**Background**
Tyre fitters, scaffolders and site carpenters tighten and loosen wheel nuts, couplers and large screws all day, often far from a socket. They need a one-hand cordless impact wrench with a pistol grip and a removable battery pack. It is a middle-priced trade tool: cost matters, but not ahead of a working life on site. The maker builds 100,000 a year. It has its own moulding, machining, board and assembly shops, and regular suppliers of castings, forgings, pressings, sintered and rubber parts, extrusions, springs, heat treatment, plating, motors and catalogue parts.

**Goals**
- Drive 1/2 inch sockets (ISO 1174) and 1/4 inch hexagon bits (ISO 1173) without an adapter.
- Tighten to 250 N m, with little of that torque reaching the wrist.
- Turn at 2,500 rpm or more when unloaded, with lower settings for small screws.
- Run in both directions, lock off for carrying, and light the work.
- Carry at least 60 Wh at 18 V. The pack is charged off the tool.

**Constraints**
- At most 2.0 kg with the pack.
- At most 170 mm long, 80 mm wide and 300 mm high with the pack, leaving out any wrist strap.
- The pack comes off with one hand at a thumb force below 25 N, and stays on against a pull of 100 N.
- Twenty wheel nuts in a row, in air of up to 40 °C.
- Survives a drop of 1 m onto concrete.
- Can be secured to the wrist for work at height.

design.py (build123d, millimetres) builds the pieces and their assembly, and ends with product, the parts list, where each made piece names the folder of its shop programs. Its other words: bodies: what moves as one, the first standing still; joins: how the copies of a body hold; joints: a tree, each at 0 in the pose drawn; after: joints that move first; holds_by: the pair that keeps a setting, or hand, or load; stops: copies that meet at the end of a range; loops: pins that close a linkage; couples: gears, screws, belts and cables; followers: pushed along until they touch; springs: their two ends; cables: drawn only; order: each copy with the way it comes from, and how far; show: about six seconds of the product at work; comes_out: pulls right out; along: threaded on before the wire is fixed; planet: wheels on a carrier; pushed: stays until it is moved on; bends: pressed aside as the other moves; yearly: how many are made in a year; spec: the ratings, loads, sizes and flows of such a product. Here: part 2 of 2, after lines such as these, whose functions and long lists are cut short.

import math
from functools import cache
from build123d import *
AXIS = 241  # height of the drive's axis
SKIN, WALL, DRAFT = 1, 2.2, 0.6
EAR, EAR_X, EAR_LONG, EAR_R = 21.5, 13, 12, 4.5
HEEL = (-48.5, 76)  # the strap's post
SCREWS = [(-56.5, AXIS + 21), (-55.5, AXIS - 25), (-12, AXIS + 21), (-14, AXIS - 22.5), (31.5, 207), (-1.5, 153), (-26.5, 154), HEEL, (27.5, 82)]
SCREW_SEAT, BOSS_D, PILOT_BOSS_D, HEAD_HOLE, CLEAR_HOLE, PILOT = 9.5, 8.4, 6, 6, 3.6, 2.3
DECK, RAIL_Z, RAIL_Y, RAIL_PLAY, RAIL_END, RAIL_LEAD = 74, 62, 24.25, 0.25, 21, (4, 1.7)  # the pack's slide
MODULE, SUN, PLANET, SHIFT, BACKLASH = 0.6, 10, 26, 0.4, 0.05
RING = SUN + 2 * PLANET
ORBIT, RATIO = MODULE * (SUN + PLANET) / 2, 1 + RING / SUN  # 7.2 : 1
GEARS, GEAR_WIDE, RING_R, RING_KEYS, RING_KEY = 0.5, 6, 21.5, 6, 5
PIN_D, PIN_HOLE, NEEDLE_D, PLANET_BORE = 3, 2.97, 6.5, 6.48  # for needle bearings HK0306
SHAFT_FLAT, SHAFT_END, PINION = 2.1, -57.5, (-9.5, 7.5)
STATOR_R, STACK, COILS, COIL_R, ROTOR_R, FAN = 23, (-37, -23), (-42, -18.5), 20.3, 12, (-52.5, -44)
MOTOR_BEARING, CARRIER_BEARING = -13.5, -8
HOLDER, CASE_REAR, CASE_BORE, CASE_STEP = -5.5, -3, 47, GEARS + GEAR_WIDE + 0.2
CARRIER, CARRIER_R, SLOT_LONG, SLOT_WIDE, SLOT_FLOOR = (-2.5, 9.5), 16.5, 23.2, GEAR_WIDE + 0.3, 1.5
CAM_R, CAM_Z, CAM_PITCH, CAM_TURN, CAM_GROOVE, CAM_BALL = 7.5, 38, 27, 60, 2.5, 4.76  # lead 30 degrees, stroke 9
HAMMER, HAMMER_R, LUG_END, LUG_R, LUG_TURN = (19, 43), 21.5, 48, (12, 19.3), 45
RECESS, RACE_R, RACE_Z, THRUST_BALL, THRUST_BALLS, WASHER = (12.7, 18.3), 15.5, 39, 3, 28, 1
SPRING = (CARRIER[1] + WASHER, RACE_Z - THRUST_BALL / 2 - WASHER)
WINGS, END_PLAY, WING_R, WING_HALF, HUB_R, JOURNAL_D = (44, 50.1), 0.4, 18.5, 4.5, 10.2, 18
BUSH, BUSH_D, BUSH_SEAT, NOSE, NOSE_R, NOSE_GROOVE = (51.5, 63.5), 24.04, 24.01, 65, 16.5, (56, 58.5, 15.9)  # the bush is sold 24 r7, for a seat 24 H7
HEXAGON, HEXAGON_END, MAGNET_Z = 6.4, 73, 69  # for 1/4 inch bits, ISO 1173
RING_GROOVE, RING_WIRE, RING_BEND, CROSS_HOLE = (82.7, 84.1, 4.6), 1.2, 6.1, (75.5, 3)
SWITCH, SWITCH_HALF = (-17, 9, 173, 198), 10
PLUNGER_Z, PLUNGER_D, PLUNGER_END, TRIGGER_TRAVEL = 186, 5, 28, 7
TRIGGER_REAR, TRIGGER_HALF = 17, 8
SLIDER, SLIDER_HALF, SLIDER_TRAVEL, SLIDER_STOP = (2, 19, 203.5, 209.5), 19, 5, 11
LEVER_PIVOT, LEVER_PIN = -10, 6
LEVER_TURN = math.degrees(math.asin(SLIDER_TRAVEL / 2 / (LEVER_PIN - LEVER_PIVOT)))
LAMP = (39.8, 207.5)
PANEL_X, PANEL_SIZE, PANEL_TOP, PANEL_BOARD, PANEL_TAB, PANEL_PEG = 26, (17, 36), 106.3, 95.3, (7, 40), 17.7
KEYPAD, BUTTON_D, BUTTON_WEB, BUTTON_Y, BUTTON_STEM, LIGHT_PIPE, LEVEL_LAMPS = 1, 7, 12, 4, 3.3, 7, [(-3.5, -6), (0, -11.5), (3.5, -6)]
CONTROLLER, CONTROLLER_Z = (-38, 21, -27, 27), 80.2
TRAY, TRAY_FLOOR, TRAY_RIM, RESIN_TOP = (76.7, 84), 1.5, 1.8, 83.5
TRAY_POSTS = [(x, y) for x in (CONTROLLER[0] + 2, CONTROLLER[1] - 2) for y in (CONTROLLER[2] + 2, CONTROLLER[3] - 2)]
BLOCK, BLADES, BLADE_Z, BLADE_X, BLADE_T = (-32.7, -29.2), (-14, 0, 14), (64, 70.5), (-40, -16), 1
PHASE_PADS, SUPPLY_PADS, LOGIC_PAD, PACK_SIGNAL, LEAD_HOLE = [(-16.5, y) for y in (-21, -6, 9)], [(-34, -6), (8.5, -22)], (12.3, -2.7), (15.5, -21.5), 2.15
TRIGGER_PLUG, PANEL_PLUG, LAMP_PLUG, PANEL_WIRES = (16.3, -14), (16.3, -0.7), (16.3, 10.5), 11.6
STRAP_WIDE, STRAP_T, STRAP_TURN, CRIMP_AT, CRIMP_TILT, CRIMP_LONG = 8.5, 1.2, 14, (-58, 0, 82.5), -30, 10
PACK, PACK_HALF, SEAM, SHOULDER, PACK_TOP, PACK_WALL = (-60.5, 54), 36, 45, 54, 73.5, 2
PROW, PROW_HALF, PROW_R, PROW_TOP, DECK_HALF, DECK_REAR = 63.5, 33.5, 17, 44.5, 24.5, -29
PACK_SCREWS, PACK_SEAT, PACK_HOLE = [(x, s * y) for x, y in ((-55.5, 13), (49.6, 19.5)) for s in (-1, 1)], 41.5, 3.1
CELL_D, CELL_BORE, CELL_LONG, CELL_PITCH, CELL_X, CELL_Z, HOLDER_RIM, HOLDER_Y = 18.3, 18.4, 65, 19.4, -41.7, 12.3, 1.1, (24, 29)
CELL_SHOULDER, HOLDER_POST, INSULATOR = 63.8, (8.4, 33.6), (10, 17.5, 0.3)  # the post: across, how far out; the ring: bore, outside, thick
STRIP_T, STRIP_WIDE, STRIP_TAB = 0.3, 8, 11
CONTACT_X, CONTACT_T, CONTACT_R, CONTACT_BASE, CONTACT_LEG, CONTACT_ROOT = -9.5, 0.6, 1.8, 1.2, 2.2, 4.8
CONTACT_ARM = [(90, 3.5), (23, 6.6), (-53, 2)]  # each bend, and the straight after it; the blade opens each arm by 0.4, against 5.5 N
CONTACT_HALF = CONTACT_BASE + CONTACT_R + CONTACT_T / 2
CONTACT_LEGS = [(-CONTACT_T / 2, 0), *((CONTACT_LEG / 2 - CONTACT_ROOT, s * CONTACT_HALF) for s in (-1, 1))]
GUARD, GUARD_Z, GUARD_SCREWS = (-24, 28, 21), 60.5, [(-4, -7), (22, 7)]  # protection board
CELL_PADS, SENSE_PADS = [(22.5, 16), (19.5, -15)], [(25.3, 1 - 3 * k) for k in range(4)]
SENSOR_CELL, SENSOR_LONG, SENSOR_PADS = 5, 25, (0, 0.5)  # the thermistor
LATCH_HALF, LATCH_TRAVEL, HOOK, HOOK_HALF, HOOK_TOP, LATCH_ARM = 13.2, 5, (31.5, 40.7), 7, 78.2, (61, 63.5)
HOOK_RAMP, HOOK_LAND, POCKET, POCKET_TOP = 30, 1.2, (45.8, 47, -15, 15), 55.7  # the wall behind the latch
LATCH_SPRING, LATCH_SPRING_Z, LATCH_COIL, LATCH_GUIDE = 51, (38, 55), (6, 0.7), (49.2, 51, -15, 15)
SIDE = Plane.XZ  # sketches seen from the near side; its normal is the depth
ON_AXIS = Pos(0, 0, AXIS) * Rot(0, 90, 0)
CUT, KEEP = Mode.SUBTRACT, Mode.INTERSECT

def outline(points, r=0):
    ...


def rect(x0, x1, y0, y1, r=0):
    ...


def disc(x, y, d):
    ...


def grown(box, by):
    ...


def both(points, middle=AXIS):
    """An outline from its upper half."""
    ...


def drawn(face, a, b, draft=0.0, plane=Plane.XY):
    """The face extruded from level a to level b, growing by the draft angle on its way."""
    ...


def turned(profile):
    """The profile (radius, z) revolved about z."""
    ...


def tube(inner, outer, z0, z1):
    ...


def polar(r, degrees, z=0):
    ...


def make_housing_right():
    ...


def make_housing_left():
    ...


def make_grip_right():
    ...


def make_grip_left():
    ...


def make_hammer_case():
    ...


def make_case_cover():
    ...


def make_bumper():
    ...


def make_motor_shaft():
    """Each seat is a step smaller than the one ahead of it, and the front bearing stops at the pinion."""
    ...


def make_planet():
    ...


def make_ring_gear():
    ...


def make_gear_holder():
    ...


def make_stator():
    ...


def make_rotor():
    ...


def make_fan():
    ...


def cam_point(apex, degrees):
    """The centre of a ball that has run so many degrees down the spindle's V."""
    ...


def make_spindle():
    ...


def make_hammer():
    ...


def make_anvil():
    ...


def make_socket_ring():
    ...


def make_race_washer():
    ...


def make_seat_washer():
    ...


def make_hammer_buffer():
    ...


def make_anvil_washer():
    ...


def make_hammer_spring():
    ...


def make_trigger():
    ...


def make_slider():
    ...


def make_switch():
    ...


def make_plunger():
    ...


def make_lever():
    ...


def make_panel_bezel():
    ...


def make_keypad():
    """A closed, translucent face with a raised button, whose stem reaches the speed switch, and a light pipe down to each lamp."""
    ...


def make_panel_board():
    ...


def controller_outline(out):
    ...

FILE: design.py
def tray_room():
    with BuildPart() as part:
        add(drawn(controller_outline(0.15), TRAY[0] + TRAY_FLOOR, TRAY[1], 3))
        fillet(part.faces().sort_by(Axis.Z)[0].edges(), 0.6)
        add([drawn(disc(*at, 4), CONTROLLER_Z, TRAY[0], 3) for at in TRAY_POSTS], mode=CUT)
    return part.part


def make_controller_tray():
    """The heat sink in which the controller is potted."""
    with BuildPart() as part:
        add(drawn(controller_outline(TRAY_RIM), TRAY[1], TRAY[0], -2))
        add(tray_room(), mode=CUT)
    return part.part

def make_potting():
    with BuildPart() as part:
        add(tray_room())
        split(bisect_by=Plane.XY.offset(RESIN_TOP), keep=Keep.BOTTOM)
        add(drawn(controller_outline(0), CONTROLLER_Z, CONTROLLER_Z + 1.6), mode=CUT)
    return part.part


def make_controller():
    with BuildPart() as part:
        with BuildSketch():
            add(controller_outline(0))
            add([disc(*at, LEAD_HOLE) for at in PHASE_PADS + SUPPLY_PADS], mode=CUT)
        extrude(amount=1.6)
    return part.part


BLOCK_AT = Vector(sum(BLOCK) / 2, 0, sum(BLADE_Z) / 2)
BLADE = (BLADE_X[0] - BLOCK_AT.X, BLADE_X[1] - BLOCK_AT.X, BLADE_Z[0] - BLOCK_AT.Z, BLADE_Z[1] - BLOCK_AT.Z)
BLADE_HOLES = (BLADE[0] + 3, 0)  # for the lead, and for the plastic to key in


def make_blade():
    with BuildPart() as part:
        with BuildSketch():
            add(rect(*BLADE, 1.5))
            add([disc(x, 0, 2) for x in BLADE_HOLES], mode=CUT)
        extrude(amount=BLADE_T)
    return part.part


BLADE_PLACES = [Pos(0, y + BLADE_T / 2, 0) * Rot(90, 0, 0) for y in BLADES]


def make_terminal_block():
    with BuildPart() as part:
        add(Pos(-BLOCK_AT) * drawn(rect(-31.9, 31.9, RAIL_Z + 0.1, DECK - 0.4, 1), *BLOCK, -DRAFT, Plane.YZ))
        add([place * make_blade() for place in BLADE_PLACES], mode=CUT)
    return part.part


CRIMP = Pos(CRIMP_AT) * Rot(0, 0, STRAP_TURN) * Rot(0, CRIMP_TILT, 0)


def make_crimp():
    with BuildPart() as part:
        with BuildSketch():
            RectangleRounded(2 * STRAP_T + 1.5, STRAP_WIDE + 1.3, 0.5)
            Rectangle(2 * STRAP_T + 0.6, STRAP_WIDE + 0.4, mode=CUT)
        extrude(amount=CRIMP_LONG)
    return part.part


def make_strap():
    lies = [(-10, 12.5), (-19, 12), (-33, 5), (-58, -9), (-85, -27), (-103, -42), (-115, -62), (-120, -76), (-113, -81.6), (-97, -74),
            (-90, -59), (-85, -45), (-75, -32), (-55, -16), (-31, 0), (-19, 8.5), (-10, 10)]  # the loop, from the crimp's foot
    leg = lambda side, z: (Rot(0, CRIMP_TILT, 0) * Pos(side * (STRAP_T / 2 + 0.1), 0, z)).position
    path = Edge.make_spline([*(leg(1, z) for z in (5, 7, 9)), *(Vector(x, 0, z) for x, z in lies), *(leg(-1, z) for z in (9, 7, 5))])
    stem = rect(-STRAP_T - 0.3, STRAP_T + 0.3, -STRAP_WIDE / 2 - 0.2, STRAP_WIDE / 2 + 0.2)
    root = Pos(HEEL[0] - 4.6, 0, HEEL[1] - 0.5) * rect(-0.5, 0.5, -4, 4)
    with BuildPart() as part:
        add(Pos(CRIMP_AT) * Rot(0, 0, STRAP_TURN) * Solid.sweep(Face(Wire.make_rect(STRAP_WIDE, STRAP_T, Plane(path @ 0, (0, 1, 0), path % 0))), path))
        add([CRIMP * drawn(stem, 0, CRIMP_LONG), Solid.make_loft([root.outer_wire(), (CRIMP * stem).outer_wire()], ruled=True)])
        add(drawn(disc(*HEEL, BOSS_D + 0.4 + 2 * STRAP_T), -STRAP_WIDE / 2, STRAP_WIDE / 2, 0, SIDE))  # the eye round the post
        add(drawn(disc(*HEEL, BOSS_D + 0.4), -10, 10, 0, SIDE), mode=CUT)
    return part.part


# ---------------------------------------------------------------- Pack
def prow(rear, front, half, r, z, out):
    """A level section of the pack's rounded front."""
    face = rect(rear - out, front + out, -half - out, half + out)
    return (Plane.XY.offset(z) * face.fillet_2d(r + out, face.vertices().sort_by(Axis.X)[2:])).outer_wire()


def pack_box(out, end, edge):
    with BuildPart() as part:
        add(drawn(rect(*grown((*PACK, -PACK_HALF, PACK_HALF), out), 5.5 + out), SEAM, end, -DRAFT))
        fillet(part.faces().filter_by(Axis.Z).sort_by_distance((0, 0, end))[0].edges(), edge + out)
    return part.part


@cache
def tub_body(out):
    with BuildPart() as part:
        add(pack_box(out, -out, 3.5))
        add(Solid.make_loft([prow(30, PACK[1] - 2, 32, 10, 4, out), prow(30, PROW, PROW_HALF, PROW_R, SEAM, out)], ruled=True))
    return part.part


def screw_wells(out):
    return [drawn(disc(*at, 5.7 + 2 * out), PACK_SEAT + 2.9 * out, 0, 0.5) for at in PACK_SCREWS]


def latch_window():
    return drawn(rect(PROW_TOP + 4, 70, -LATCH_HALF - 0.1, LATCH_HALF + 0.1), SEAM - 5.5, PACK_TOP, DRAFT)


CELLS = [(CELL_X + CELL_PITCH * k, CELL_Z + CELL_PITCH * j) for k in range(5) for j in range(2)]
HOLDER_R = CELL_BORE / 2 + HOLDER_RIM
LID_RIBS = [(CELLS[k][0], s) for k in (2, 6) for s in (-1, 1)]


def spring_seat(z, root):
    """A cross of ribs for the latch spring to stand on, with a peg; the two pegs end the latch's travel."""
    cross = lambda r: (rect(LATCH_SPRING - r, LATCH_SPRING + r, -0.7, 0.7) + rect(LATCH_SPRING - 0.7, LATCH_SPRING + 0.7, -r, r)).face()
    peg = math.copysign((LATCH_SPRING_Z[1] - LATCH_SPRING_Z[0] - LATCH_TRAVEL) / 2, z - root)
    return [drawn(cross(3.1), z, root, 0.5), drawn(cross(2.1), z, z + peg, -0.5)]


def tub_inside():
    """Screw tubes, the latch spring's post, the sides of the latch's pocket and the stops of the cell holders."""
    top, middle = LATCH_SPRING_Z[0], sum(HOLDER_Y) / 2
    post = [drawn(rect(POCKET[1] - 0.5, 64, -0.7, 0.7), top, 1, 0.5), *spring_seat(top, 1)]
    side = drawn(rect(POCKET[1] - 0.6, 64, LATCH_HALF + 0.4, POCKET[3] - 0.2), SEAM, 1, 0.5) + drawn(rect(POCKET[1] - 0.3, 52.6, 14, 17.6), SEAM - 0.3, 1, 0.5)
    side -= drawn(rect(*grown(LATCH_GUIDE, 0.2)), SEAM - 1.2, SEAM, DRAFT)
    stops = [drawn(rect(x0, x1, s * middle - 0.7, s * middle + 0.7), CELL_Z + 3, 1, DRAFT) for s in (-1, 1) for x0, x1 in ((-62, CELLS[0][0] - HOLDER_R - 0.2), (CELLS[-1][0] + HOLDER_R + 0.2, 60))]
    return screw_wells(1.2) + post + stops + [side, side.mirror(SIDE)]


def pocket_back():
    """Walls the latch's pocket off from the cells, up to where the lid's wall takes over."""
    return drawn(rect(*POCKET), POCKET_TOP, 1, 0.5)


def tub_notches():
    """The screws' holes, and the dip in the rim under the latch."""
    return [drawn(disc(*at, PACK_HOLE), 40, SEAM) for at in PACK_SCREWS] + [latch_window() & drawn(rect(PROW - 5, PROW + 5, -20, 20), 30, SEAM)]


def make_pack_tub():
    with BuildPart() as part:
        add(tub_body(0))
        add(tub_body(-PACK_WALL) - tub_inside(), mode=CUT)
        add(pocket_back())
        add(screw_wells(0) + tub_notches(), mode=CUT)
    return part.part


@cache
def lid_body(out):
    top = PACK_TOP + out
    with BuildPart() as part:
        add(pack_box(out, SHOULDER + out, 4.5))
        add(Solid.make_loft([prow(RAIL_END - 1, PROW + 0.2 * out, PROW_HALF, PROW_R, SEAM, out), prow(RAIL_END - 0.5, PROW - (PROW - PROW_TOP) * (top - SEAM) / (PACK_TOP - SEAM) + 0.2 * out, 29.5, 13, top, out)], ruled=True))
        add(drawn(rect(*grown((DECK_REAR - 0.25, 30, -DECK_HALF, DECK_HALF), out), 2.5 + out), SEAM + 3, top, -DRAFT))
    return part.part


def rail_grooves(depth=PACK_HALF + 1):
    """Where the tool's rails run."""
    rear, front, mouth, (long, high) = DECK_REAR - 2, RAIL_END + 0.1, DECK_REAR + 2.9, RAIL_LEAD
    side = [(rear, SHOULDER - 0.05), (front, SHOULDER - 0.05), (front, RAIL_Z), (mouth + long, RAIL_Z), (mouth, RAIL_Z + high), (rear, RAIL_Z + high)]
    groove = drawn(outline(side), RAIL_Y - RAIL_PLAY, depth, DRAFT, SIDE)
    return [groove, groove.mirror(SIDE)]


def lid_outside():
    with BuildPart() as part:
        add(lid_body(0))
        add([drawn(rect(DECK_REAR + 3, RAIL_END + 2, s * 26 - 3, s * 26 + 3, 1), RAIL_Z - 1, RAIL_Z + 3, -DRAFT) for s in (-1, 1)])  # rails
        add(rail_grooves(), mode=CUT)
    return part.part

def lid_windows():
    hook = drawn(rect(*grown((*HOOK, -HOOK_HALF, HOOK_HALF), 0.15), 1), LATCH_ARM[1], PACK_TOP, DRAFT)
    slot = [(DECK_REAR - 2, 2), (DECK_REAR - 0.5, 2), (DECK_REAR + 1.1, 0.9), (BLADE_X[1] + 1, 0.9)]  # with a funnel for the blade
    return [latch_window(), hook] + [drawn(outline(both(slot, y)), BLADE_Z[0] - 1, PACK_TOP, DRAFT) for y in BLADES]


def lid_walls():
    """The lid's part of the latch's pocket, with a notch for the latch's arm, and a cradle behind each contact."""
    back = drawn(rect(*POCKET), POCKET_TOP + 0.2, PACK_TOP, DRAFT) - drawn(rect(40, 50, -HOOK_HALF - 1.8, HOOK_HALF + 1.8), LATCH_ARM[1] + 0.2, SEAM, DRAFT)
    side = [drawn(rect(POCKET[1] - 0.5, 48, LATCH_HALF + 0.6, POCKET[3] - 0.3), POCKET_TOP + 0.2, PACK_TOP, DRAFT), drawn(rect(52, 64, LATCH_HALF - 0.7, POCKET[3] - 0.2), SEAM, PACK_TOP, DRAFT)]
    front, half = CONTACT_X + 0.2, CONTACT_HALF + CONTACT_T / 2 + 0.2
    cradle = [(front, half), (CONTACT_X - CONTACT_ROOT, half), (CONTACT_X - CONTACT_ROOT, half + 1.3), (front + 1.3, half + 1.3)]
    return [back, *side, *(wall.mirror(SIDE) for wall in side), *(drawn(outline(both(cradle, y)), BLADE_Z[0] + 1, PACK_TOP, DRAFT) for y in BLADES)]


def lid_room():
    """Inside the lid: screw bosses, the latch's sleeve, and ribs that bear on the cell holders."""
    with BuildPart() as part:
        add(lid_body(-PACK_WALL))
        add([drawn(rect(x - 2.9 - 6 * (x < 0), x + 2.9, y - 2.9, y + 2.9, 2.8), SEAM, PACK_TOP, 1) for x, y in PACK_SCREWS], mode=CUT)
        add([drawn(disc(*at, 5), GUARD_Z + 1.6, PACK_TOP, 1) for at in GUARD_SCREWS], mode=CUT)
        add(drawn(rect(*grown((*HOOK, -HOOK_HALF, HOOK_HALF), 1.7), 2), LATCH_ARM[1], PACK_TOP, DRAFT), mode=CUT)
        add([drawn(rect(x - 0.7, x + 0.7, s * 31 - 6, s * 31 + 6), SEAM, SHOULDER, DRAFT) for x, s in LID_RIBS], mode=CUT)
        add([drawn(rect(47.4, 52.8, s * 15.5 - 2, s * 15.5 + 2), SEAM, PACK_TOP, DRAFT) for s in (-1, 1)], mode=CUT)
        add(lid_walls(), mode=CUT)
        add(drawn(rect(*grown(LATCH_GUIDE, 0.2)), SEAM, 59, -DRAFT))  # grooves for the latch's tongues
        add([drawn(disc(*at, PILOT), SEAM, SEAM + 7) for at in PACK_SCREWS] + [drawn(disc(*at, 1.7), GUARD_Z, GUARD_Z + 10.5) for at in GUARD_SCREWS])
    return part.part


def lid_ribs():
    """They locate the lid in the tub and hold the cells down."""
    return [drawn(rect(x - 0.7, x + 0.7, *sorted((s * 25, s * (PACK_HALF - PACK_WALL - 0.15)))), SEAM, CELLS[1][1] + HOLDER_R + 0.05) for x, s in LID_RIBS]


def make_pack_lid():
    with BuildPart() as part:
        add(lid_outside())
        add(lid_room(), mode=CUT)
        add(lid_windows(), mode=CUT)
        add(lid_ribs())
    return part.part


def hook_side(down=0):
    """The hook's ramp and land, or what lies so far under them."""
    rear, crest, top = HOOK[0] - 1, HOOK[1] - HOOK_LAND, HOOK_TOP - down
    side = [(rear, SEAM), (HOOK[1] + 1, SEAM), (HOOK[1] + 1, top), (crest, top), (rear, top - (crest - rear) * math.tan(math.radians(HOOK_RAMP)))]
    return drawn(outline(side), -20, 20, 0, SIDE)


def latch_body():
    """Thumb plate, arm and hook."""
    (arm, top), foot, back = LATCH_ARM, SEAM + 4, PROW_TOP + 4.2
    plate = outline([(back - 1, foot), (PROW + 1, foot), (PROW + 1, foot + 3), (PROW - 1.5, foot + 6.2), (57.5, foot + 6.5), (back + 0.7, 68), (back - 1, 68)])
    dish = outline([(50.5, 70), (50.5, 64), (56.4, foot + 5.9), (PROW - 3, foot + 5.7), (PROW - 2, 70)])
    with BuildPart() as part:
        add(drawn(plate, -20, 20, 0, SIDE) & drawn(rect(back, PROW, -LATCH_HALF, LATCH_HALF, 1.2), foot, 69, -DRAFT))
        add(drawn(dish, -20, 20, 0, SIDE) & drawn(rect(50.8, PROW - 3.2, -9.8, 9.8, 2), foot, 69, 1), mode=CUT)
        add([drawn(rect(x - 1, x + 0.8, -6.5, 6.5), z - 1.5, z) for x, z in ((51.8, 62), (53.3, 59.7), (54.8, 57.4))])  # ribs for the thumb
        add(hook_side() & drawn(rect(*HOOK, -HOOK_HALF, HOOK_HALF, 1), arm, HOOK_TOP + 1, -DRAFT))
        add(drawn(rect(*LATCH_GUIDE), foot, 58.5, -DRAFT))  # a tongue at each side, beside the spring
        add(drawn(rect(HOOK[0] - 1, back + 1, -HOOK_HALF - 1.5, HOOK_HALF + 1.5, 1), arm, top))
    return part.part


def latch_room():
    """Cores plate and hook from below."""
    foot = SEAM + 4
    under = outline([(43, foot - 1), (PROW - 2, foot - 1), (PROW - 2, foot + 3.5), (55.5, foot + 4), (50.3, LATCH_ARM[0]), (43, LATCH_ARM[0])])
    with BuildPart() as part:
        add(drawn(under, -20, 20, 0, SIDE) & drawn(rect(40, PROW - 2.1, -LATCH_HALF + 2, LATCH_HALF - 2), foot - 1, 69, -DRAFT))
        add(spring_seat(LATCH_SPRING_Z[1], LATCH_ARM[0] + 1), mode=CUT)
        add(hook_side(2.4) & drawn(rect(*grown((*HOOK, -HOOK_HALF, HOOK_HALF), -1.8), 0.5), LATCH_ARM[0] - 1, HOOK_TOP, -DRAFT))
    return part.part


def make_latch():
    cross, peg = spring_seat(LATCH_SPRING_Z[1], LATCH_ARM[0] + 1)
    with BuildPart() as part:
        add(latch_body())
        add(latch_room(), mode=CUT)
        add([cross.split(Plane.YZ.offset(LATCH_SPRING - 1.5), Keep.BOTTOM), peg])
        add(drawn(rect(POCKET[0] - 1.7, POCKET[0] - 0.4, -HOOK_HALF - 3, HOOK_HALF + 3), POCKET_TOP - 2.5, LATCH_ARM[1], DRAFT))  # an apron covers the gap over the pocket's wall
    return part.part


def make_latch_spring():
    return tube(LATCH_COIL[0] - 2 * LATCH_COIL[1], LATCH_COIL[0], 0, LATCH_SPRING_Z[1] - LATCH_SPRING_Z[0])


def make_cell_holder():
    thick, r, tall = HOLDER_Y[1] - HOLDER_Y[0], CELL_BORE / 2, HOLDER_POST[1] - HOLDER_Y[0]
    between = [(x + CELL_PITCH / 2, z + CELL_PITCH / 2) for x, z in CELLS[:-2:2]]
    with BuildPart() as part:
        with BuildSketch() as sketch:
            add([disc(*at, 2 * HOLDER_R) for at in CELLS] + [rect(CELLS[0][0], CELLS[-1][0], CELLS[0][1], CELLS[-1][1])])
            fillet(sketch.vertices().filter_by(lambda v: min(abs(v.Y - z) for _, z in CELLS) > 1), 2)
        extrude(amount=thick, taper=1)
        add([Pos(at) * turned([(0, 0), (r, 0), (r, 2), (r + 0.045, thick), (0, thick)]) for at in CELLS], mode=CUT)  # a land, and a lead-in
        add([drawn(disc(*at, HOLDER_POST[0]), thick, tall, -1) for at in between])  # they meet the tub's wall before the strips can
        add([drawn(disc(*at, 5.5), 0, tall, 1) for at in between], mode=CUT)
    return part.part


def cell_strip(columns):
    """Joins the ends of one or two pairs of cells; its tab takes a lead."""
    with BuildSketch() as sketch:
        RectangleRounded((columns - 1) * CELL_PITCH + STRIP_WIDE, CELL_PITCH + STRIP_WIDE, 1.5)
        add(rect(-2.5, 2.5, 0, (CELL_PITCH + STRIP_WIDE) / 2 + STRIP_TAB, 1))
        if columns > 1:
            RectangleRounded(CELL_PITCH - STRIP_WIDE, CELL_PITCH - STRIP_WIDE, 1.5, mode=CUT)
    return sketch.sketch.face()


def make_link_strip():
    return drawn(cell_strip(2), 0, STRIP_T)


def make_end_strip():
    return drawn(cell_strip(1), 0, STRIP_T)


def make_contact():
    """A fork that pinches a blade, drawn free. Its root stands on the protection board, on three soldered legs."""
    foot, board = GUARD_Z - 1.2, GUARD_Z + 1.6
    with BuildPart() as part:
        with BuildSketch(Plane.YZ.offset(board)):
            with BuildLine():
                last = Line((0, CONTACT_T / 2), (CONTACT_BASE, CONTACT_T / 2))
                for angle, straight in CONTACT_ARM:
                    bend = JernArc(last @ 1, last % 1, CONTACT_R + CONTACT_T / 2, angle)
                    last = Line(bend @ 1, bend @ 1 + bend % 1 * straight)
            trace(line_width=CONTACT_T)
            mirror(about=Plane.YZ)
        extrude(amount=BLADE_Z[1] - board)
        add(drawn(rect(foot, BLADE_Z[0], -10, 10), CONTACT_ROOT, 20), mode=CUT)
        add(drawn(rect(foot, board, -CONTACT_LEG / 2, CONTACT_LEG / 2), 0, CONTACT_T))
        add([drawn(rect(foot, board, y - CONTACT_T / 2, y + CONTACT_T / 2), CONTACT_ROOT - CONTACT_LEG, CONTACT_ROOT) for _, y in CONTACT_LEGS[1:]])
    return part.part


def make_protection_board():
    with BuildPart() as part:
        with BuildSketch():
            add(rect(GUARD[0], GUARD[1], -GUARD[2], GUARD[2]))
            add([disc(*at, 2.4) for at in GUARD_SCREWS] + [disc(CONTACT_X + dx, y + dy, 2.4) for y in BLADES for dx, dy in CONTACT_LEGS] + [disc(*at, LEAD_HOLE) for at in CELL_PADS], mode=CUT)
        extrude(amount=1.6)
    return part.part


# ---------------------------------------------------------------- Standard parts
def make_screw(d, long):
    head, high = 0.95 * d, 0.83 * d
    with BuildPart() as part:
        add(turned([(0, -long), (0.1 * d, -long), (d / 2, 0.8 * d - long), (d / 2, 0), (head, 0), (head, 0.55 * high), (0.65 * head, high), (0, high)]))
        with BuildSketch(Plane.XY.offset(high)):
            RegularPolygon(0.5 * d, 3)
            RegularPolygon(0.5 * d, 3, rotation=60)
        extrude(amount=-0.5 * high, mode=CUT)
    return part.part


def make_bearing(bore, outside, wide):
    """Its inner and outer ring."""
    split_at = bore + 0.32 * (outside - bore)
    return tube(bore, split_at, 0, wide), tube(split_at + 0.1, outside, 0, wide)


def make_bush():
    (rear, front), r = BUSH, BUSH_D / 2
    return turned([(JOURNAL_D / 2, rear), (r - 0.4, rear), (r, rear + 0.4), (r, front - 0.4), (r - 0.4, front), (JOURNAL_D / 2, front)])


def make_cell():
    return turned([(0, 0), (8.8, 0), (CELL_D / 2, 0.5), (CELL_D / 2, CELL_SHOULDER - 0.5), (8.8, CELL_SHOULDER), (3.3, CELL_SHOULDER), (3.3, CELL_LONG), (0, CELL_LONG)])


def make_thermistor():
    """A sensor in a strip of film, lying along a cell."""
    return tube(CELL_D, CELL_D + 1, -SENSOR_LONG / 2, SENSOR_LONG / 2) & drawn(rect(-1.9, 1.9, 0, CELL_D), -SENSOR_LONG, SENSOR_LONG)


def make_lamp():
    with BuildPart() as part:
        add([tube(0, 3.8, 0, 1), tube(0, 3, 1, 3.7), Solid.make_sphere(1.5, Plane.XY.offset(3.7), 0, 90)])
        add([drawn(rect(x - 0.25, x + 0.25, -0.25, 0.25), -4, 0) for x in (-1.25, 1.25)])
    return part.part


def strip_place(column, side):
    return Pos(CELL_X + CELL_PITCH * column, side * (CELL_LONG + STRIP_T) / 2 + STRIP_T / 2, CELL_Z + CELL_PITCH / 2) * Rot(90, 0, 0)


if __name__ == "__main__":
    on = lambda z, turn=0: ON_AXIS * Pos(0, 0, z) * Rot(0, 0, turn)
    motor_inner, motor_outer = make_bearing(5, 13, 4)
    rear_inner, rear_outer = make_bearing(4, 13, 5)
    carrier_inner, carrier_outer = make_bearing(15, 24, 5)
    planet, pin, cam_ball, thrust_ball = make_planet(), tube(0, PIN_D, 0, 12), Solid.make_sphere(CAM_BALL / 2), Solid.make_sphere(THRUST_BALL / 2)
    needles = tube(PIN_D + 0.02, NEEDLE_D, 0, GEAR_WIDE)
    housing_screw, case_screw, pack_screw, board_screw = make_screw(2.9, 16), make_screw(3.5, 25), make_screw(2.9, 9.5), make_screw(2.2, 9.5)
    blade, contact, cell, holder, link, end = make_blade(), make_contact(), make_cell(), make_cell_holder(), make_link_strip(), make_end_strip()
    cells = [Pos(x, s * CELL_LONG / 2, z) * Rot(s * 90, 0, 0) for k, (x, z) in enumerate(CELLS) for s in [(-1) ** (k // 2)]]
    insulator, block_x = tube(*INSULATOR[:2], 0, INSULATOR[2]), CELL_X + 2 * CELL_PITCH
    assembly = Compound(children=[
        Location() * make_housing_left(),  # Housing left-1
        Location() * make_housing_right(),  # Housing right-1
        Location() * make_grip_left(),  # Grip left-1
        Location() * make_grip_right(),  # Grip right-1
        *[Pos(x, -SCREW_SEAT, z) * Rot(90, 0, 0) * housing_screw for x, z in SCREWS],  # Housing screw
        on(0) * make_hammer_case(),  # Hammer case-1
        *[on(EAR_X + EAR_LONG) * Pos(a * EAR, b * EAR) * case_screw for a in (-1, 1) for b in (-1, 1)],  # Case screw
        on(0) * make_case_cover(),  # Case cover-1
        on(0) * make_bumper(),  # Bumper-1
        on(0) * make_bush(),  # Nose bush-1
        on(WINGS[1] + END_PLAY) * make_anvil_washer(),  # Anvil washer-1
        on(0, LUG_TURN) * make_anvil(),  # Anvil-1
        on(sum(RING_GROOVE[:2]) / 2, 100) * make_socket_ring(),  # Socket ring-1
        on(sum(RING_GROOVE[:2]) / 2) * Solid.make_torus(5, 0.5),  # Ring cushion-1
        on(MAGNET_Z) * tube(0, 6, 0, 3),  # Bit magnet-1
        on(0) * make_hammer(),  # Hammer-1
        *[on(RACE_Z) * Pos(polar(RACE_R, 360 * k / THRUST_BALLS)) * thrust_ball for k in range(THRUST_BALLS)],  # Thrust ball
        on(SPRING[1]) * make_race_washer(),  # Race washer-1
        on(SPRING[0]) * make_hammer_spring(),  # Hammer spring-1
        on(SPRING[0]) * make_hammer_buffer(),  # Hammer buffer-1
        on(CARRIER[1]) * make_seat_washer(),  # Seat washer-1
        *[on(0) * Pos(cam_point(apex, 0)) * cam_ball for apex in (90, 270)],  # Cam ball
        on(0) * make_spindle(),  # Spindle-1
        *[on(GEARS) * Pos(polar(ORBIT, a)) * Rot(0, 0, a * (1 + SUN / PLANET) + 180 / PLANET) * planet for a in (0, 120, 240)],  # Planet
        *[on(GEARS) * Pos(polar(ORBIT, a)) * needles for a in (0, 120, 240)],  # Planet bearing
        *[on(CARRIER[0]) * Pos(polar(ORBIT, a)) * pin for a in (0, 120, 240)],  # Planet pin
        on(0) * make_ring_gear(),  # Ring gear-1
        on(0) * make_gear_holder(),  # Gear holder-1
        on(CASE_REAR + 0.9) * Solid.make_torus(CASE_BORE / 2 + 0.5, 0.5),  # Case seal-1
        on(CARRIER_BEARING) * carrier_inner,  # Carrier bearing inner-1
        on(CARRIER_BEARING) * carrier_outer,  # Carrier bearing outer-1
        on(MOTOR_BEARING) * motor_inner,  # Motor bearing inner-1
        on(MOTOR_BEARING) * motor_outer,  # Motor bearing outer-1
        on(SHAFT_END) * rear_inner,  # Rear bearing inner-1
        on(SHAFT_END) * rear_outer,  # Rear bearing outer-1
        on(0) * make_motor_shaft(),  # Motor shaft-1
        on(0) * make_rotor(),  # Rotor-1
        on(0) * make_stator(),  # Stator-1
        on(0) * make_fan(),  # Fan-1
        Location() * make_switch(),  # Trigger switch-1
        Location() * make_plunger(),  # Switch plunger-1
        Pos(LEVER_PIVOT, 0) * Rot(0, 0, -LEVER_TURN) * make_lever(),  # Reversing lever-1
        Location() * make_trigger(),  # Trigger-1
        Pos(0, -SLIDER_TRAVEL / 2) * make_slider(),  # Direction slider-1
        Pos(LAMP[0], 0, LAMP[1]) * Rot(0, 90, 90) * make_lamp(),  # Work lamp-1
        Pos(0, 0, CONTROLLER_Z) * make_controller(),  # Controller-1
        Location() * make_controller_tray(),  # Controller tray-1
        Location() * make_potting(),  # Potting-1
        Pos(PANEL_X, 0, PANEL_BOARD) * make_panel_board(),  # Panel board-1
        Location() * make_panel_bezel(),  # Panel bezel-1
        Pos(PANEL_X, 0, PANEL_TOP - KEYPAD) * make_keypad(),  # Keypad-1
        Pos(BLOCK_AT) * make_terminal_block(),  # Terminal block-1
        *[Pos(BLOCK_AT) * place * blade for place in BLADE_PLACES],  # Blade
        Location() * make_strap(),  # Wrist strap-1
        CRIMP * make_crimp(),  # Strap crimp-1
        Location() * make_pack_tub(),  # Pack tub-1
        Location() * make_pack_lid(),  # Pack lid-1
        *[Pos(x, y, PACK_SEAT) * Rot(180, 0, 0) * pack_screw for x, y in PACK_SCREWS],  # Pack screw
        Location() * make_latch(),  # Latch-1
        Pos(LATCH_SPRING, 0, LATCH_SPRING_Z[0]) * make_latch_spring(),  # Latch spring-1
        *[place * cell for place in cells],  # Cell
        *[place * Pos(0, 0, CELL_SHOULDER) * insulator for place in cells],  # Cell insulator
        *[Pos(block_x, 0) * Rot(0, 0, a) * Pos(-block_x, -HOLDER_Y[0]) * Rot(90, 0, 0) * holder for a in (0, 180)],  # Cell holder
        Pos(CELLS[SENSOR_CELL][0], 0, CELLS[SENSOR_CELL][1]) * Rot(90, 0, 0) * make_thermistor(),  # Thermistor-1
        *[strip_place(k + 0.5, -(-1) ** k) * link for k in range(4)],  # Link strip
        *[strip_place(k, s) * end for k, s in ((0, 1), (4, -1))],  # End strip
        Pos(0, 0, GUARD_Z) * make_protection_board(),  # Protection board-1
        *[Pos(x, y, GUARD_Z) * Rot(180, 0, 0) * board_screw for x, y in GUARD_SCREWS],  # Board screw
        *[Pos(CONTACT_X, y, 0) * Rot(0, -90, 0) * contact for y in BLADES],  # Contact
    ])


def made(name, material, finish, **more):
    return {name: {"folder": name.lower().replace(" ", "_"), "material": material, "finish": finish, **more}}


def copies(name, count):
    return [f"{name}-{k + 1}" for k in range(count)]


def put(*names, way=None, travel=60, **more):
    return {"put": [n if n[0] == "@" or n[-1].isdigit() else n + "-1" for n in names], **({"from": way, "travel": travel} if way else {}), **more}


def spot(local):
    """Where a point of the drive lies in the product."""
    return list((ON_AXIS * Pos(local)).position)

def lead(d, colour, *points, body="frame"):
    """A wire through these points; it leaves each toward the next."""
    ways = [Vector(b) - Vector(a) for a, b in zip([points[0], *points], [*points[1:], points[-1]])]
    return {"d": d, "finish": colour + " plastic", "through": [[body, list(p), list(w.normalized())] for p, w in zip(points, ways)]}


TEAL, BLACK, STEEL, TOUGH_STEEL = "#08758f plastic", "#26272b plastic", "case-hardening steel 16MnCr5", "alloy steel 42CrMo4"
X, Y, Z, BACK, NEARSIDE, DOWN = [1, 0, 0], [0, 1, 0], [0, 0, 1], [-1, 0, 0], [0, -1, 0], [0, 0, -1]
MOTOR = "brushless motor 18 V 400 W, stator 46 x 14 and magnet rotor, 21600 rpm"
TRIGGER_SWITCH = "DC trigger switch 24 V 30 A with speed potentiometer, return spring and detented reversing lever"
STRAP = "wrist strap, webbing 8.5 with steel crimp"
ON_X = {"at": [0, 0, AXIS], "axis": X}
STROKE = 2 * CAM_TURN


def wiring():
    """Pack to switch to controller to motor, a thin lead past the switch that keeps the panel alive, and the small leads."""
    pad = lambda at, up=0: [(*at, CONTROLLER_Z + 1.6 + up), (*at, CONTROLLER_Z + 7 + up)]
    blade = lambda y: [(BLOCK_AT.X + BLADE_HOLES[0], y, BLOCK_AT.Z), (-42, y * 0.9 or 6, 73), (-42, y * 0.8 or 6, 86)]
    tab = lambda column, side: [(CELL_X + CELL_PITCH * column + dx, side * y, z) for dx, y, z in ((0, (CELL_LONG + STRIP_T) / 2, 44.5), (1, 28, 45.5), (4, 21, 47))]
    guard = lambda at: [(*at, GUARD_Z - 7), (*at, GUARD_Z)]
    sensor = lambda s: [(CELLS[SENSOR_CELL][0] + s, -SENSOR_LONG / 2 - y, CELLS[SENSOR_CELL][1] + CELL_D / 2 + z) for y, z in ((0, 0.3), (4, 3), (-3, 8))]
    return [
        lead(2.6, "red", *blade(BLADES[0]), (-32, -6, 104), (-27, -6, 128), (-15, -6, 153), (-13, -5, SWITCH[2])),
        lead(2.6, "red", *pad(SUPPLY_PADS[0]), (-28, -3, 102), (-22, -6, 128), (-11, -6, 153), (-7, -5, SWITCH[2])),
        lead(1.2, "red", *blade(BLADES[0])[:1], (-42, -16, 73), (-42, -14.5, 86), (-24, -13, 91), (2, -6, 90), *pad(LOGIC_PAD)[::-1]),
        lead(2.6, "black", *blade(BLADES[2]), (-24, 3, 92), (-4, -14, 92), *pad(SUPPLY_PADS[1])[::-1]),
        lead(1.2, "yellow", *blade(BLADES[1]), (-24, -9, 90), (4, -17, 90), *pad(PACK_SIGNAL)[::-1]),
        *(lead(2.4, colour, *pad(at), (-19, y, 104), (-19, y, 130), (-18, y, 153), (-23, y, 172), (-23, y, 196), (COILS[1] - 1.4, y, 210), (COILS[1] - 1.4, y, AXIS - COIL_R))
          for colour, at, y in zip(("blue", "green", "yellow"), PHASE_PADS, (-2.7, 0, 2.7))),
        lead(2.4, "white", *pad(TRIGGER_PLUG, 6)[:1], (12, -11, 93), (-10, 3, 99), (-14, 6, 120), (-10, 6, 153), (-9, 5, SWITCH[2])),
        lead(2.8, "white", *pad(PANEL_PLUG, 6)[:1], (18, 2, 91), (24, 10, 91), (PANEL_X, PANEL_WIRES, PANEL_BOARD)),
        *(lead(1, colour, *pad((LAMP_PLUG[0], LAMP_PLUG[1] + s), 6)[:1], (10, 8 + s, 94), (-17, 7 + s, 104), (-18, 7 + s, 153), (-21, 6 + s, 172), (-21, 6 + s, 201),
               (-6, 3 + s, 210.5), (12, s, 211), (28, s, 211.8), (34, s, 211.7), (LAMP[0] - 3.5, 1.25 * s, LAMP[1])) for colour, s in (("black", -1), ("red", 1))),
        lead(2.6, "black", *tab(0, 1), (0, 18, 49), *guard(CELL_PADS[0]), body="pack"), lead(2.6, "red", *tab(4, -1)[:2], (32, -22, 47), *guard(CELL_PADS[1]), body="pack"),
        *(lead(1.2, "white", *tab(k + 0.5, -(-1) ** k), *guard(at), body="pack") for k, at in enumerate(SENSE_PADS)),
        *(lead(0.6, "black", *sensor(s), *guard((SENSOR_PADS[0] + 1.8 * s, SENSOR_PADS[1])), body="pack") for s in (-1, 1))]


product = {
    "name": "Cordless impact wrench", "yearly": 100000,
    "pieces": {
        **made("Housing left", "PA6-GF30", TEAL), **made("Housing right", "PA6-GF30", TEAL),
        **made("Grip left", "TPE", "#2b2a29 plastic"), **made("Grip right", "TPE", "#2b2a29 plastic"),
        **made("Hammer case", "aluminium A380", "aluminium"), **made("Case cover", "PC", "clear"), **made("Bumper", "silicone", "#dcdfe2 plastic"),
        **made("Anvil", TOUGH_STEEL, "#6b6254 steel"), **made("Hammer", STEEL, "steel"), **made("Spindle", STEEL, "steel"), **made("Motor shaft", STEEL, "steel"),
        **made("Planet", "sintered steel", "steel"), **made("Ring gear", "sintered steel", "steel"),
        **made("Gear holder", "aluminium A380", "aluminium"), **made("Fan", "PA6-GF30", BLACK), **made("Anvil washer", "PA6", "white plastic"),
        **made("Hammer buffer", "rubber NBR", "black rubber"), **made("Controller tray", "aluminium A380", "aluminium"),
        **made("Race washer", STEEL, "steel"), **made("Seat washer", "spring steel", "steel"), **made("Hammer spring", "spring steel", "steel"),
        **made("Socket ring", "spring steel", "steel", flexible=True), **made("Latch spring", "spring steel", "steel"),
        **made("Trigger", "ABS", BLACK), **made("Direction slider", "ABS", BLACK), **made("Panel bezel", "ABS", TEAL), **made("Keypad", "TPU", "#3a3d42 plastic"),
        **made("Controller", "FR4", "green"), **made("Panel board", "FR4", "green"), **made("Protection board", "FR4", "green"),
        **made("Terminal block", "PA6-GF30 V0", BLACK), **made("Blade", "brass C260", "tin"), **made("Contact", "phosphor bronze", "tin", flexible=True),
        **made("Pack tub", "PC-ABS V0", BLACK), **made("Pack lid", "PC-ABS V0", BLACK), **made("Latch", "PC-ABS", "#cc1f1f plastic"), **made("Cell holder", "PC-ABS V0", BLACK),
        **made("Link strip", "steel DC01", "nickel"), **made("End strip", "steel DC01", "nickel"),  # the strip is sold already plated
        "Housing screw": {"bought": "TAPPING 2.9x16", "finish": "blackened steel"}, "Case screw": {"bought": "TAPPING 3.5x25"},  # thread-forming screws for plastics, which lock themselves
        "Pack screw": {"bought": "TAPPING 2.9x9.5"}, "Board screw": {"bought": "TAPPING 2.2x9.5"},
        "Cam ball": {"bought": f"BALL {CAM_BALL}"}, "Thrust ball": {"bought": f"BALL {THRUST_BALL}"}, "Case seal": {"bought": "ORING 47x1"}, "Ring cushion": {"bought": "ORING 9x1"},
        "Bit magnet": {"bought": "MAGNET 6x3"}, "Work lamp": {"bought": "LED 3"}, "Cell": {"bought": "Li-ion cell 18650 3.6 V 2 Ah 20 A", "material": "nickel-plated steel can", "finish": "green plastic", "grams": 45},
        "Carrier bearing inner": {"bought": "BEARING 6802"}, "Carrier bearing outer": {"bought": "BEARING 6802"},  # all ball bearings have seals, which keep the grease in
        "Motor bearing inner": {"bought": "BEARING 695"}, "Motor bearing outer": {"bought": "BEARING 695"},
        "Rear bearing inner": {"bought": "BEARING 624"}, "Rear bearing outer": {"bought": "BEARING 624"},
        "Potting": {"bought": "two-part potting resin, 0.8 W/mK", "material": "filled polyurethane resin", "finish": BLACK, "grams": 18},
        "Cell insulator": {"bought": "self-adhesive insulating ring for 18650 cells, 17.5 x 10 x 0.3", "material": "fish paper", "finish": "#4d6b55 plastic", "grams": 0.1},
        "Nose bush": {"bought": "sintered bronze bush 18 x 24 x 12", "material": "sintered bronze SINT-A50, oil-soaked", "finish": "bronze", "grams": 16},
        "Planet pin": {"bought": "hardened dowel pin 3 m6 x 12, steel, ISO 8734", "material": "hardened steel, 60 HRC", "finish": "ground steel", "grams": 0.7},
        "Planet bearing": {"bought": "drawn cup needle bearing HK0306, 3 x 6.5 x 6", "material": "hardened steel", "finish": "steel", "grams": 1},
        "Thermistor": {"bought": "NTC thermistor 10k in film, 25 x 3.8 x 0.5", "material": "polyimide film", "finish": "#c98a1b plastic", "grams": 0.1},
        "Stator": {"bought": MOTOR, "material": "laminated silicon steel, copper", "finish": "blackened steel", "grams": 135},
        "Rotor": {"bought": MOTOR, "material": "steel with neodymium magnets", "finish": "steel", "grams": 48},
        "Trigger switch": {"bought": TRIGGER_SWITCH, "material": "pa6", "finish": BLACK, "grams": 20},
        "Switch plunger": {"bought": TRIGGER_SWITCH, "material": "pa6", "finish": BLACK, "grams": 1},
        "Reversing lever": {"bought": TRIGGER_SWITCH, "material": "pa6", "finish": "white plastic", "grams": 0.5},
        "Wrist strap": {"bought": STRAP, "material": "fabric", "finish": "#161616 plastic", "grams": 3},
        "Strap crimp": {"bought": STRAP, "material": "steel", "finish": "nickel", "grams": 1},
    },
    "bodies": {
        "frame": ["Housing left-1"],
        "motor": ["Motor shaft-1", "Rotor-1", "Fan-1", "Motor bearing inner-1", "Rear bearing inner-1"],
        "spindle": ["Spindle-1", *copies("Planet pin", 3), "Seat washer-1", "Hammer buffer-1", "Hammer spring-1", "Carrier bearing inner-1"],
        **{f"planet {k}": [f"Planet-{k}", f"Planet bearing-{k}"] for k in (1, 2, 3)},
        "balls": copies("Cam ball", 2),
        "hammer": ["Hammer-1", "Race washer-1", *copies("Thrust ball", THRUST_BALLS)],  # the washer turns with the spring, and the balls roll on it
        "anvil": ["Anvil-1", "Socket ring-1", "Ring cushion-1", "Bit magnet-1"],
        "trigger": ["Trigger-1", "Switch plunger-1"], "slider": ["Direction slider-1"], "lever": ["Reversing lever-1"],
        "pack": ["Pack tub-1", "Pack lid-1", "Protection board-1", "Thermistor-1", "Latch spring-1", *copies("Pack screw", 4), *copies("Board screw", 2), *copies("Cell", 10), *copies("Cell holder", 2),
                 *copies("Cell insulator", 10), *copies("Link strip", 4), *copies("End strip", 2), *copies("Contact", 3)],
        "latch": ["Latch-1"]},
    "joins": [
        ["Grip left-1", "Housing left-1", "overmould"], ["Grip right-1", "Housing right-1", "overmould"], *([b, "Terminal block-1", "overmould"] for b in copies("Blade", 3)),
        ["Nose bush-1", "Hammer case-1", "press"], ["Bumper-1", "Hammer case-1", "snap"], ["Socket ring-1", "Anvil-1", "snap"], ["Bit magnet-1", "Anvil-1", "glue"],
        *([p, "Spindle-1", "press"] for p in [*copies("Planet pin", 3), "Carrier bearing inner-1", "Hammer buffer-1"]),
        *([p, "Motor shaft-1", "press"] for p in ["Rotor-1", "Fan-1", "Motor bearing inner-1", "Rear bearing inner-1"]),  # the fan is also keyed, and shut in between rotor and bearing
        ["Potting-1", "Controller tray-1", "glue"], ["Potting-1", "Controller-1", "glue"], *([f"Cell insulator-{k + 1}", f"Cell-{k + 1}", "glue"] for k in range(10)),
        *([f"Planet bearing-{k}", f"Planet-{k}", "press"] for k in (1, 2, 3)),
        ["Work lamp-1", "Housing left-1", "glue"], ["Trigger-1", "Switch plunger-1", "press"], ["Keypad-1", "Panel bezel-1", "glue"],  # the trigger's lug keeps it on
        *([c, h, "glue"] for c in copies("Cell", 10) for h in copies("Cell holder", 2)), ["Thermistor-1", f"Cell-{SENSOR_CELL + 1}", "glue"],
        *([f"Link strip-{k + 1}", f"Cell-{2 * k + j}", "weld"] for k in range(4) for j in (1, 2, 3, 4)),  # resistance spot welds
        *([f"End strip-{k + 1}", f"Cell-{8 * k + j}", "weld"] for k in range(2) for j in (1, 2)),
        *([c, "Protection board-1", "solder"] for c in copies("Contact", 3))],
    "joints": [
        {"name": "motor", "type": "hinge", "on": "frame", "moves": "motor", **ON_X},
        {"name": "spindle", "type": "hinge", "on": "frame", "moves": "spindle", **ON_X},
        *({"name": f"planet {k + 1}", "type": "hinge", "on": "spindle", "moves": f"planet {k + 1}", "at": spot(polar(ORBIT, 120 * k, GEARS + GEAR_WIDE / 2)), "axis": X} for k in range(3)),
        # Hammer and balls are given along one leg of the V; in reverse they run as far up the other
        {"name": "hammer", "type": "screw", "on": "spindle", "moves": "hammer", **ON_X, "pitch": CAM_PITCH, "range": [-STROKE, 0]},
        {"name": "balls", "type": "screw", "on": "spindle", "moves": "balls", **ON_X, "pitch": CAM_PITCH, "range": [-CAM_TURN, 0]},
        {"name": "anvil", "type": "hinge", "on": "frame", "moves": "anvil", **ON_X},
        {"name": "trigger", "type": "slide", "on": "frame", "moves": "trigger", "at": [TRIGGER_REAR, 0, PLUNGER_Z], "axis": BACK, "range": [0, TRIGGER_TRAVEL]},
        {"name": "direction", "type": "slide", "on": "frame", "moves": "slider", "at": [LEVER_PIN, 0, sum(SLIDER[2:]) / 2], "axis": Y, "range": [0, SLIDER_TRAVEL]},  # half way, it locks the trigger
        {"name": "lever", "type": "hinge", "on": "frame", "moves": "lever", "at": [LEVER_PIVOT, 0, SWITCH[3]], "axis": Z, "range": [0, 2 * LEVER_TURN], "holds_by": ["Reversing lever-1", "Trigger switch-1"]},
        {"name": "pack", "type": "slide", "on": "frame", "moves": "pack", "at": [0, 0, RAIL_Z], "axis": X, "range": [0, 115], "comes_out": True, "after": {"latch": LATCH_TRAVEL}},
        {"name": "latch", "type": "slide", "on": "pack", "moves": "latch", "at": [LATCH_SPRING, 0, LATCH_ARM[0]], "axis": DOWN, "range": [0, LATCH_TRAVEL]}],
    "stops": [
        {"joint": "trigger", "at": TRIGGER_TRAVEL, "between": ["Switch plunger-1", "Trigger switch-1"]},
        {"joint": "direction", "at": 0, "between": ["Direction slider-1", "Housing right-1"]}, {"joint": "direction", "at": SLIDER_TRAVEL, "between": ["Direction slider-1", "Housing left-1"]},
        {"joint": "pack", "at": 0, "between": ["Pack lid-1", "Housing left-1"]},
        {"joint": "latch", "at": 0, "between": ["Latch-1", "Pack lid-1"]}, {"joint": "latch", "at": LATCH_TRAVEL, "between": ["Latch-1", "Pack tub-1"]}],
    "loops": [{"between": ["slider", "lever"], "type": "slot", "along": X, "axis": Z, "at": list(Vector(LEVER_PIVOT, 0, SLIDER[2] + 2) + polar(LEVER_PIN - LEVER_PIVOT, -LEVER_TURN))}],
    "couples": [
        {"follows": "spindle", "drive": "motor", "ratio": 1 / RATIO, "between": ["Planet-1", "Motor shaft-1"], "planet": True},
        *({"follows": f"planet {k}", "drive": "spindle", "ratio": -RING / PLANET, "between": [f"Planet-{k}", "Ring gear-1"], "planet": True} for k in (1, 2, 3)),
        {"follows": "balls", "drive": "hammer", "ratio": 0.5, "between": ["Cam ball-1", "Hammer-1"], "friction": True}],  # each ball rolls between two ramps of one lead
    "followers": [{"joint": "anvil", "between": ["Anvil-1", "Hammer-1"], "pushed": True}],  # against a tight nut the lugs slip over the wings, and strike half a turn on
    "bends": [["Hammer buffer-1", "Hammer-1"], *([c, b] for c, b in zip(copies("Contact", 3), copies("Blade", 3)))],
    "springs": [
        {"copy": "Hammer spring-1", "from": ["spindle", spot((0, 0, SPRING[0]))], "to": ["hammer", spot((0, 0, SPRING[1]))]},
        {"copy": "Latch spring-1", "from": ["pack", [LATCH_SPRING, 0, LATCH_SPRING_Z[0]]], "to": ["latch", [LATCH_SPRING, 0, LATCH_SPRING_Z[1]]]}],
    "cables": wiring(),
    "spec": {"volts": 18, "watts": 400, "grams": 1700, "loads": [{"joint": "anvil", "newton_metres": 250}]},  # the peak of a blow: the gears carry about 2 N m
    "order": [
        *({"group": f"planet {k}", "steps": [put(f"Planet-{k}"), put(f"Planet bearing-{k}", way=X, travel=10)]} for k in (1, 2, 3)),
        {"group": "spindle", "steps": [put("Spindle"), put("Seat washer", way=X), put("Hammer buffer", way=X)]},
        {"group": "impact", "steps": [
            put("Hammer"), put(*copies("Thrust ball", THRUST_BALLS), way=BACK, travel=30), put("Race washer", way=BACK, travel=30), put("Hammer spring", way=BACK, travel=40),
            put("@spindle", way=BACK),
            *(put(f"Cam ball-{k}", path=[[0, 2.3 * s, 0], [20, 0, 0]], aside={c: [-7.7, 0, 0] for c in ["Hammer-1", "Race washer-1", *copies("Thrust ball", THRUST_BALLS)]}) for k, s in ((1, 1), (2, -1))),
            *(put(f"@planet {k + 1}", way=list(Vector(spot(polar(1, 120 * k))) - Vector(0, 0, AXIS)), travel=25) for k in range(3)),
            put(*copies("Planet pin", 3), way=BACK, travel=20), put("Carrier bearing inner", "Carrier bearing outer", way=BACK, travel=15)]},
        {"group": "gear end", "steps": [put("Gear holder"), put("Case seal", way=X, travel=15), put("Ring gear", way=X, travel=15)]},
        {"group": "motor", "steps": [
            put("Motor shaft"), put("Motor bearing inner", "Motor bearing outer", way=BACK), put("Rotor", "Stator", way=BACK), put("Fan", way=BACK, travel=20),
            put("Rear bearing inner", "Rear bearing outer", way=BACK, travel=10)]},
        {"group": "drive", "steps": [
            put("Hammer case"), put("Nose bush", way=BACK, travel=75), put("Anvil washer", way=BACK), put("Anvil", way=BACK, travel=95), put("@impact", way=BACK),
            put("@gear end", way=BACK, travel=25), put("@motor", way=BACK, travel=30)]},
        {"group": "switch", "steps": [put("Trigger switch", "Switch plunger", "Reversing lever"), put("Trigger", way=X, travel=20), put("Direction slider", way=Z, travel=15)]},
        {"group": "panel", "steps": [put("Panel board"), put("Panel bezel", way=Z, travel=15), put("Keypad", way=Z, travel=10)]},
        {"group": "controller", "steps": [put("Controller tray"), put("Controller", way=Z, travel=15), put("Potting", in_place="poured")]},
        {"group": "terminals", "steps": [put("Terminal block"), put(*copies("Blade", 3), way=X, travel=30)]},  # the block is moulded round the blades
        {"group": "right half", "steps": [put("Housing right"), put("Grip right", way=NEARSIDE)]},  # each grip is moulded onto its half
        {"group": "cells", "steps": [
            put("Cell holder-1"), put(*copies("Cell", 10), way=Y, travel=70), put("Cell holder-2", way=Y, travel=20), put("Thermistor", way=Z, travel=10),
            *(put(*(f"Cell insulator-{k + 1}" for k in range(10) if k // 2 % 2 == side), way=way, travel=10) for side, way in enumerate((NEARSIDE, Y))),
            put("Link strip-1", "Link strip-3", "End strip-2", way=NEARSIDE, travel=10), put("Link strip-2", "Link strip-4", "End strip-1", way=Y, travel=10)]},
        {"group": "guard", "steps": [put("Protection board"), put(*copies("Contact", 3), way=Z, travel=15)]},
        {"group": "lid", "steps": [put("Pack lid"), put("@guard", way=DOWN, travel=35), put(*copies("Board screw", 2), way=DOWN, travel=35), put("Latch", way=DOWN, travel=40)]},
        {"group": "pack", "steps": [put("Pack tub"), put("@cells", way=Z), put("Latch spring", way=Z, travel=20), put("@lid", way=Z, travel=30), put(*copies("Pack screw", 4), way=DOWN)]},
        {"group": "tool", "steps": [
            put("Housing left"), put("Grip left", way=Y), put("@drive", way=NEARSIDE, travel=70), put("@switch", way=NEARSIDE), put("@panel", way=NEARSIDE),
            put("Work lamp", way=NEARSIDE), put("@controller", way=NEARSIDE, travel=70), put("@terminals", way=NEARSIDE, travel=70), put("Wrist strap", "Strap crimp", way=NEARSIDE),
            put("@right half", way=NEARSIDE), put(*copies("Housing screw", len(SCREWS)), way=NEARSIDE), put(*copies("Case screw", 4), way=X, travel=70),
            put("Case cover", way=X, travel=80), put("Bumper", way=X, travel=40), put("Bit magnet", way=X, travel=25), put("Ring cushion", way=X, travel=10), put("Socket ring", in_place="opened")]},
        put("@pack"), put("@tool", way=BACK, travel=120, aside={"Latch-1": [0, 0, -LATCH_TRAVEL]})],  # the foot pushes the latch down by its ramp
    "show": [
        {"move": {"trigger": TRIGGER_TRAVEL}, "seconds": 0.5}, {"light": True, "seconds": 0.2}, {"move": {"motor": 360 * RATIO}, "seconds": 2, "steady": True},
        *(step for turns in (360, 540) for step in (
            {"move": {"motor": (turns + STROKE) * RATIO, "hammer": -STROKE}, "seconds": 0.5, "steady": True},
            {"move": {"motor": (turns + 180) * RATIO, "hammer": 0}, "seconds": 0.4, "steady": True})),
        {"move": {"trigger": 0}, "seconds": 0.4}, {"light": False, "seconds": 0.2}, {"move": {"direction": SLIDER_TRAVEL}, "seconds": 0.6}],
}
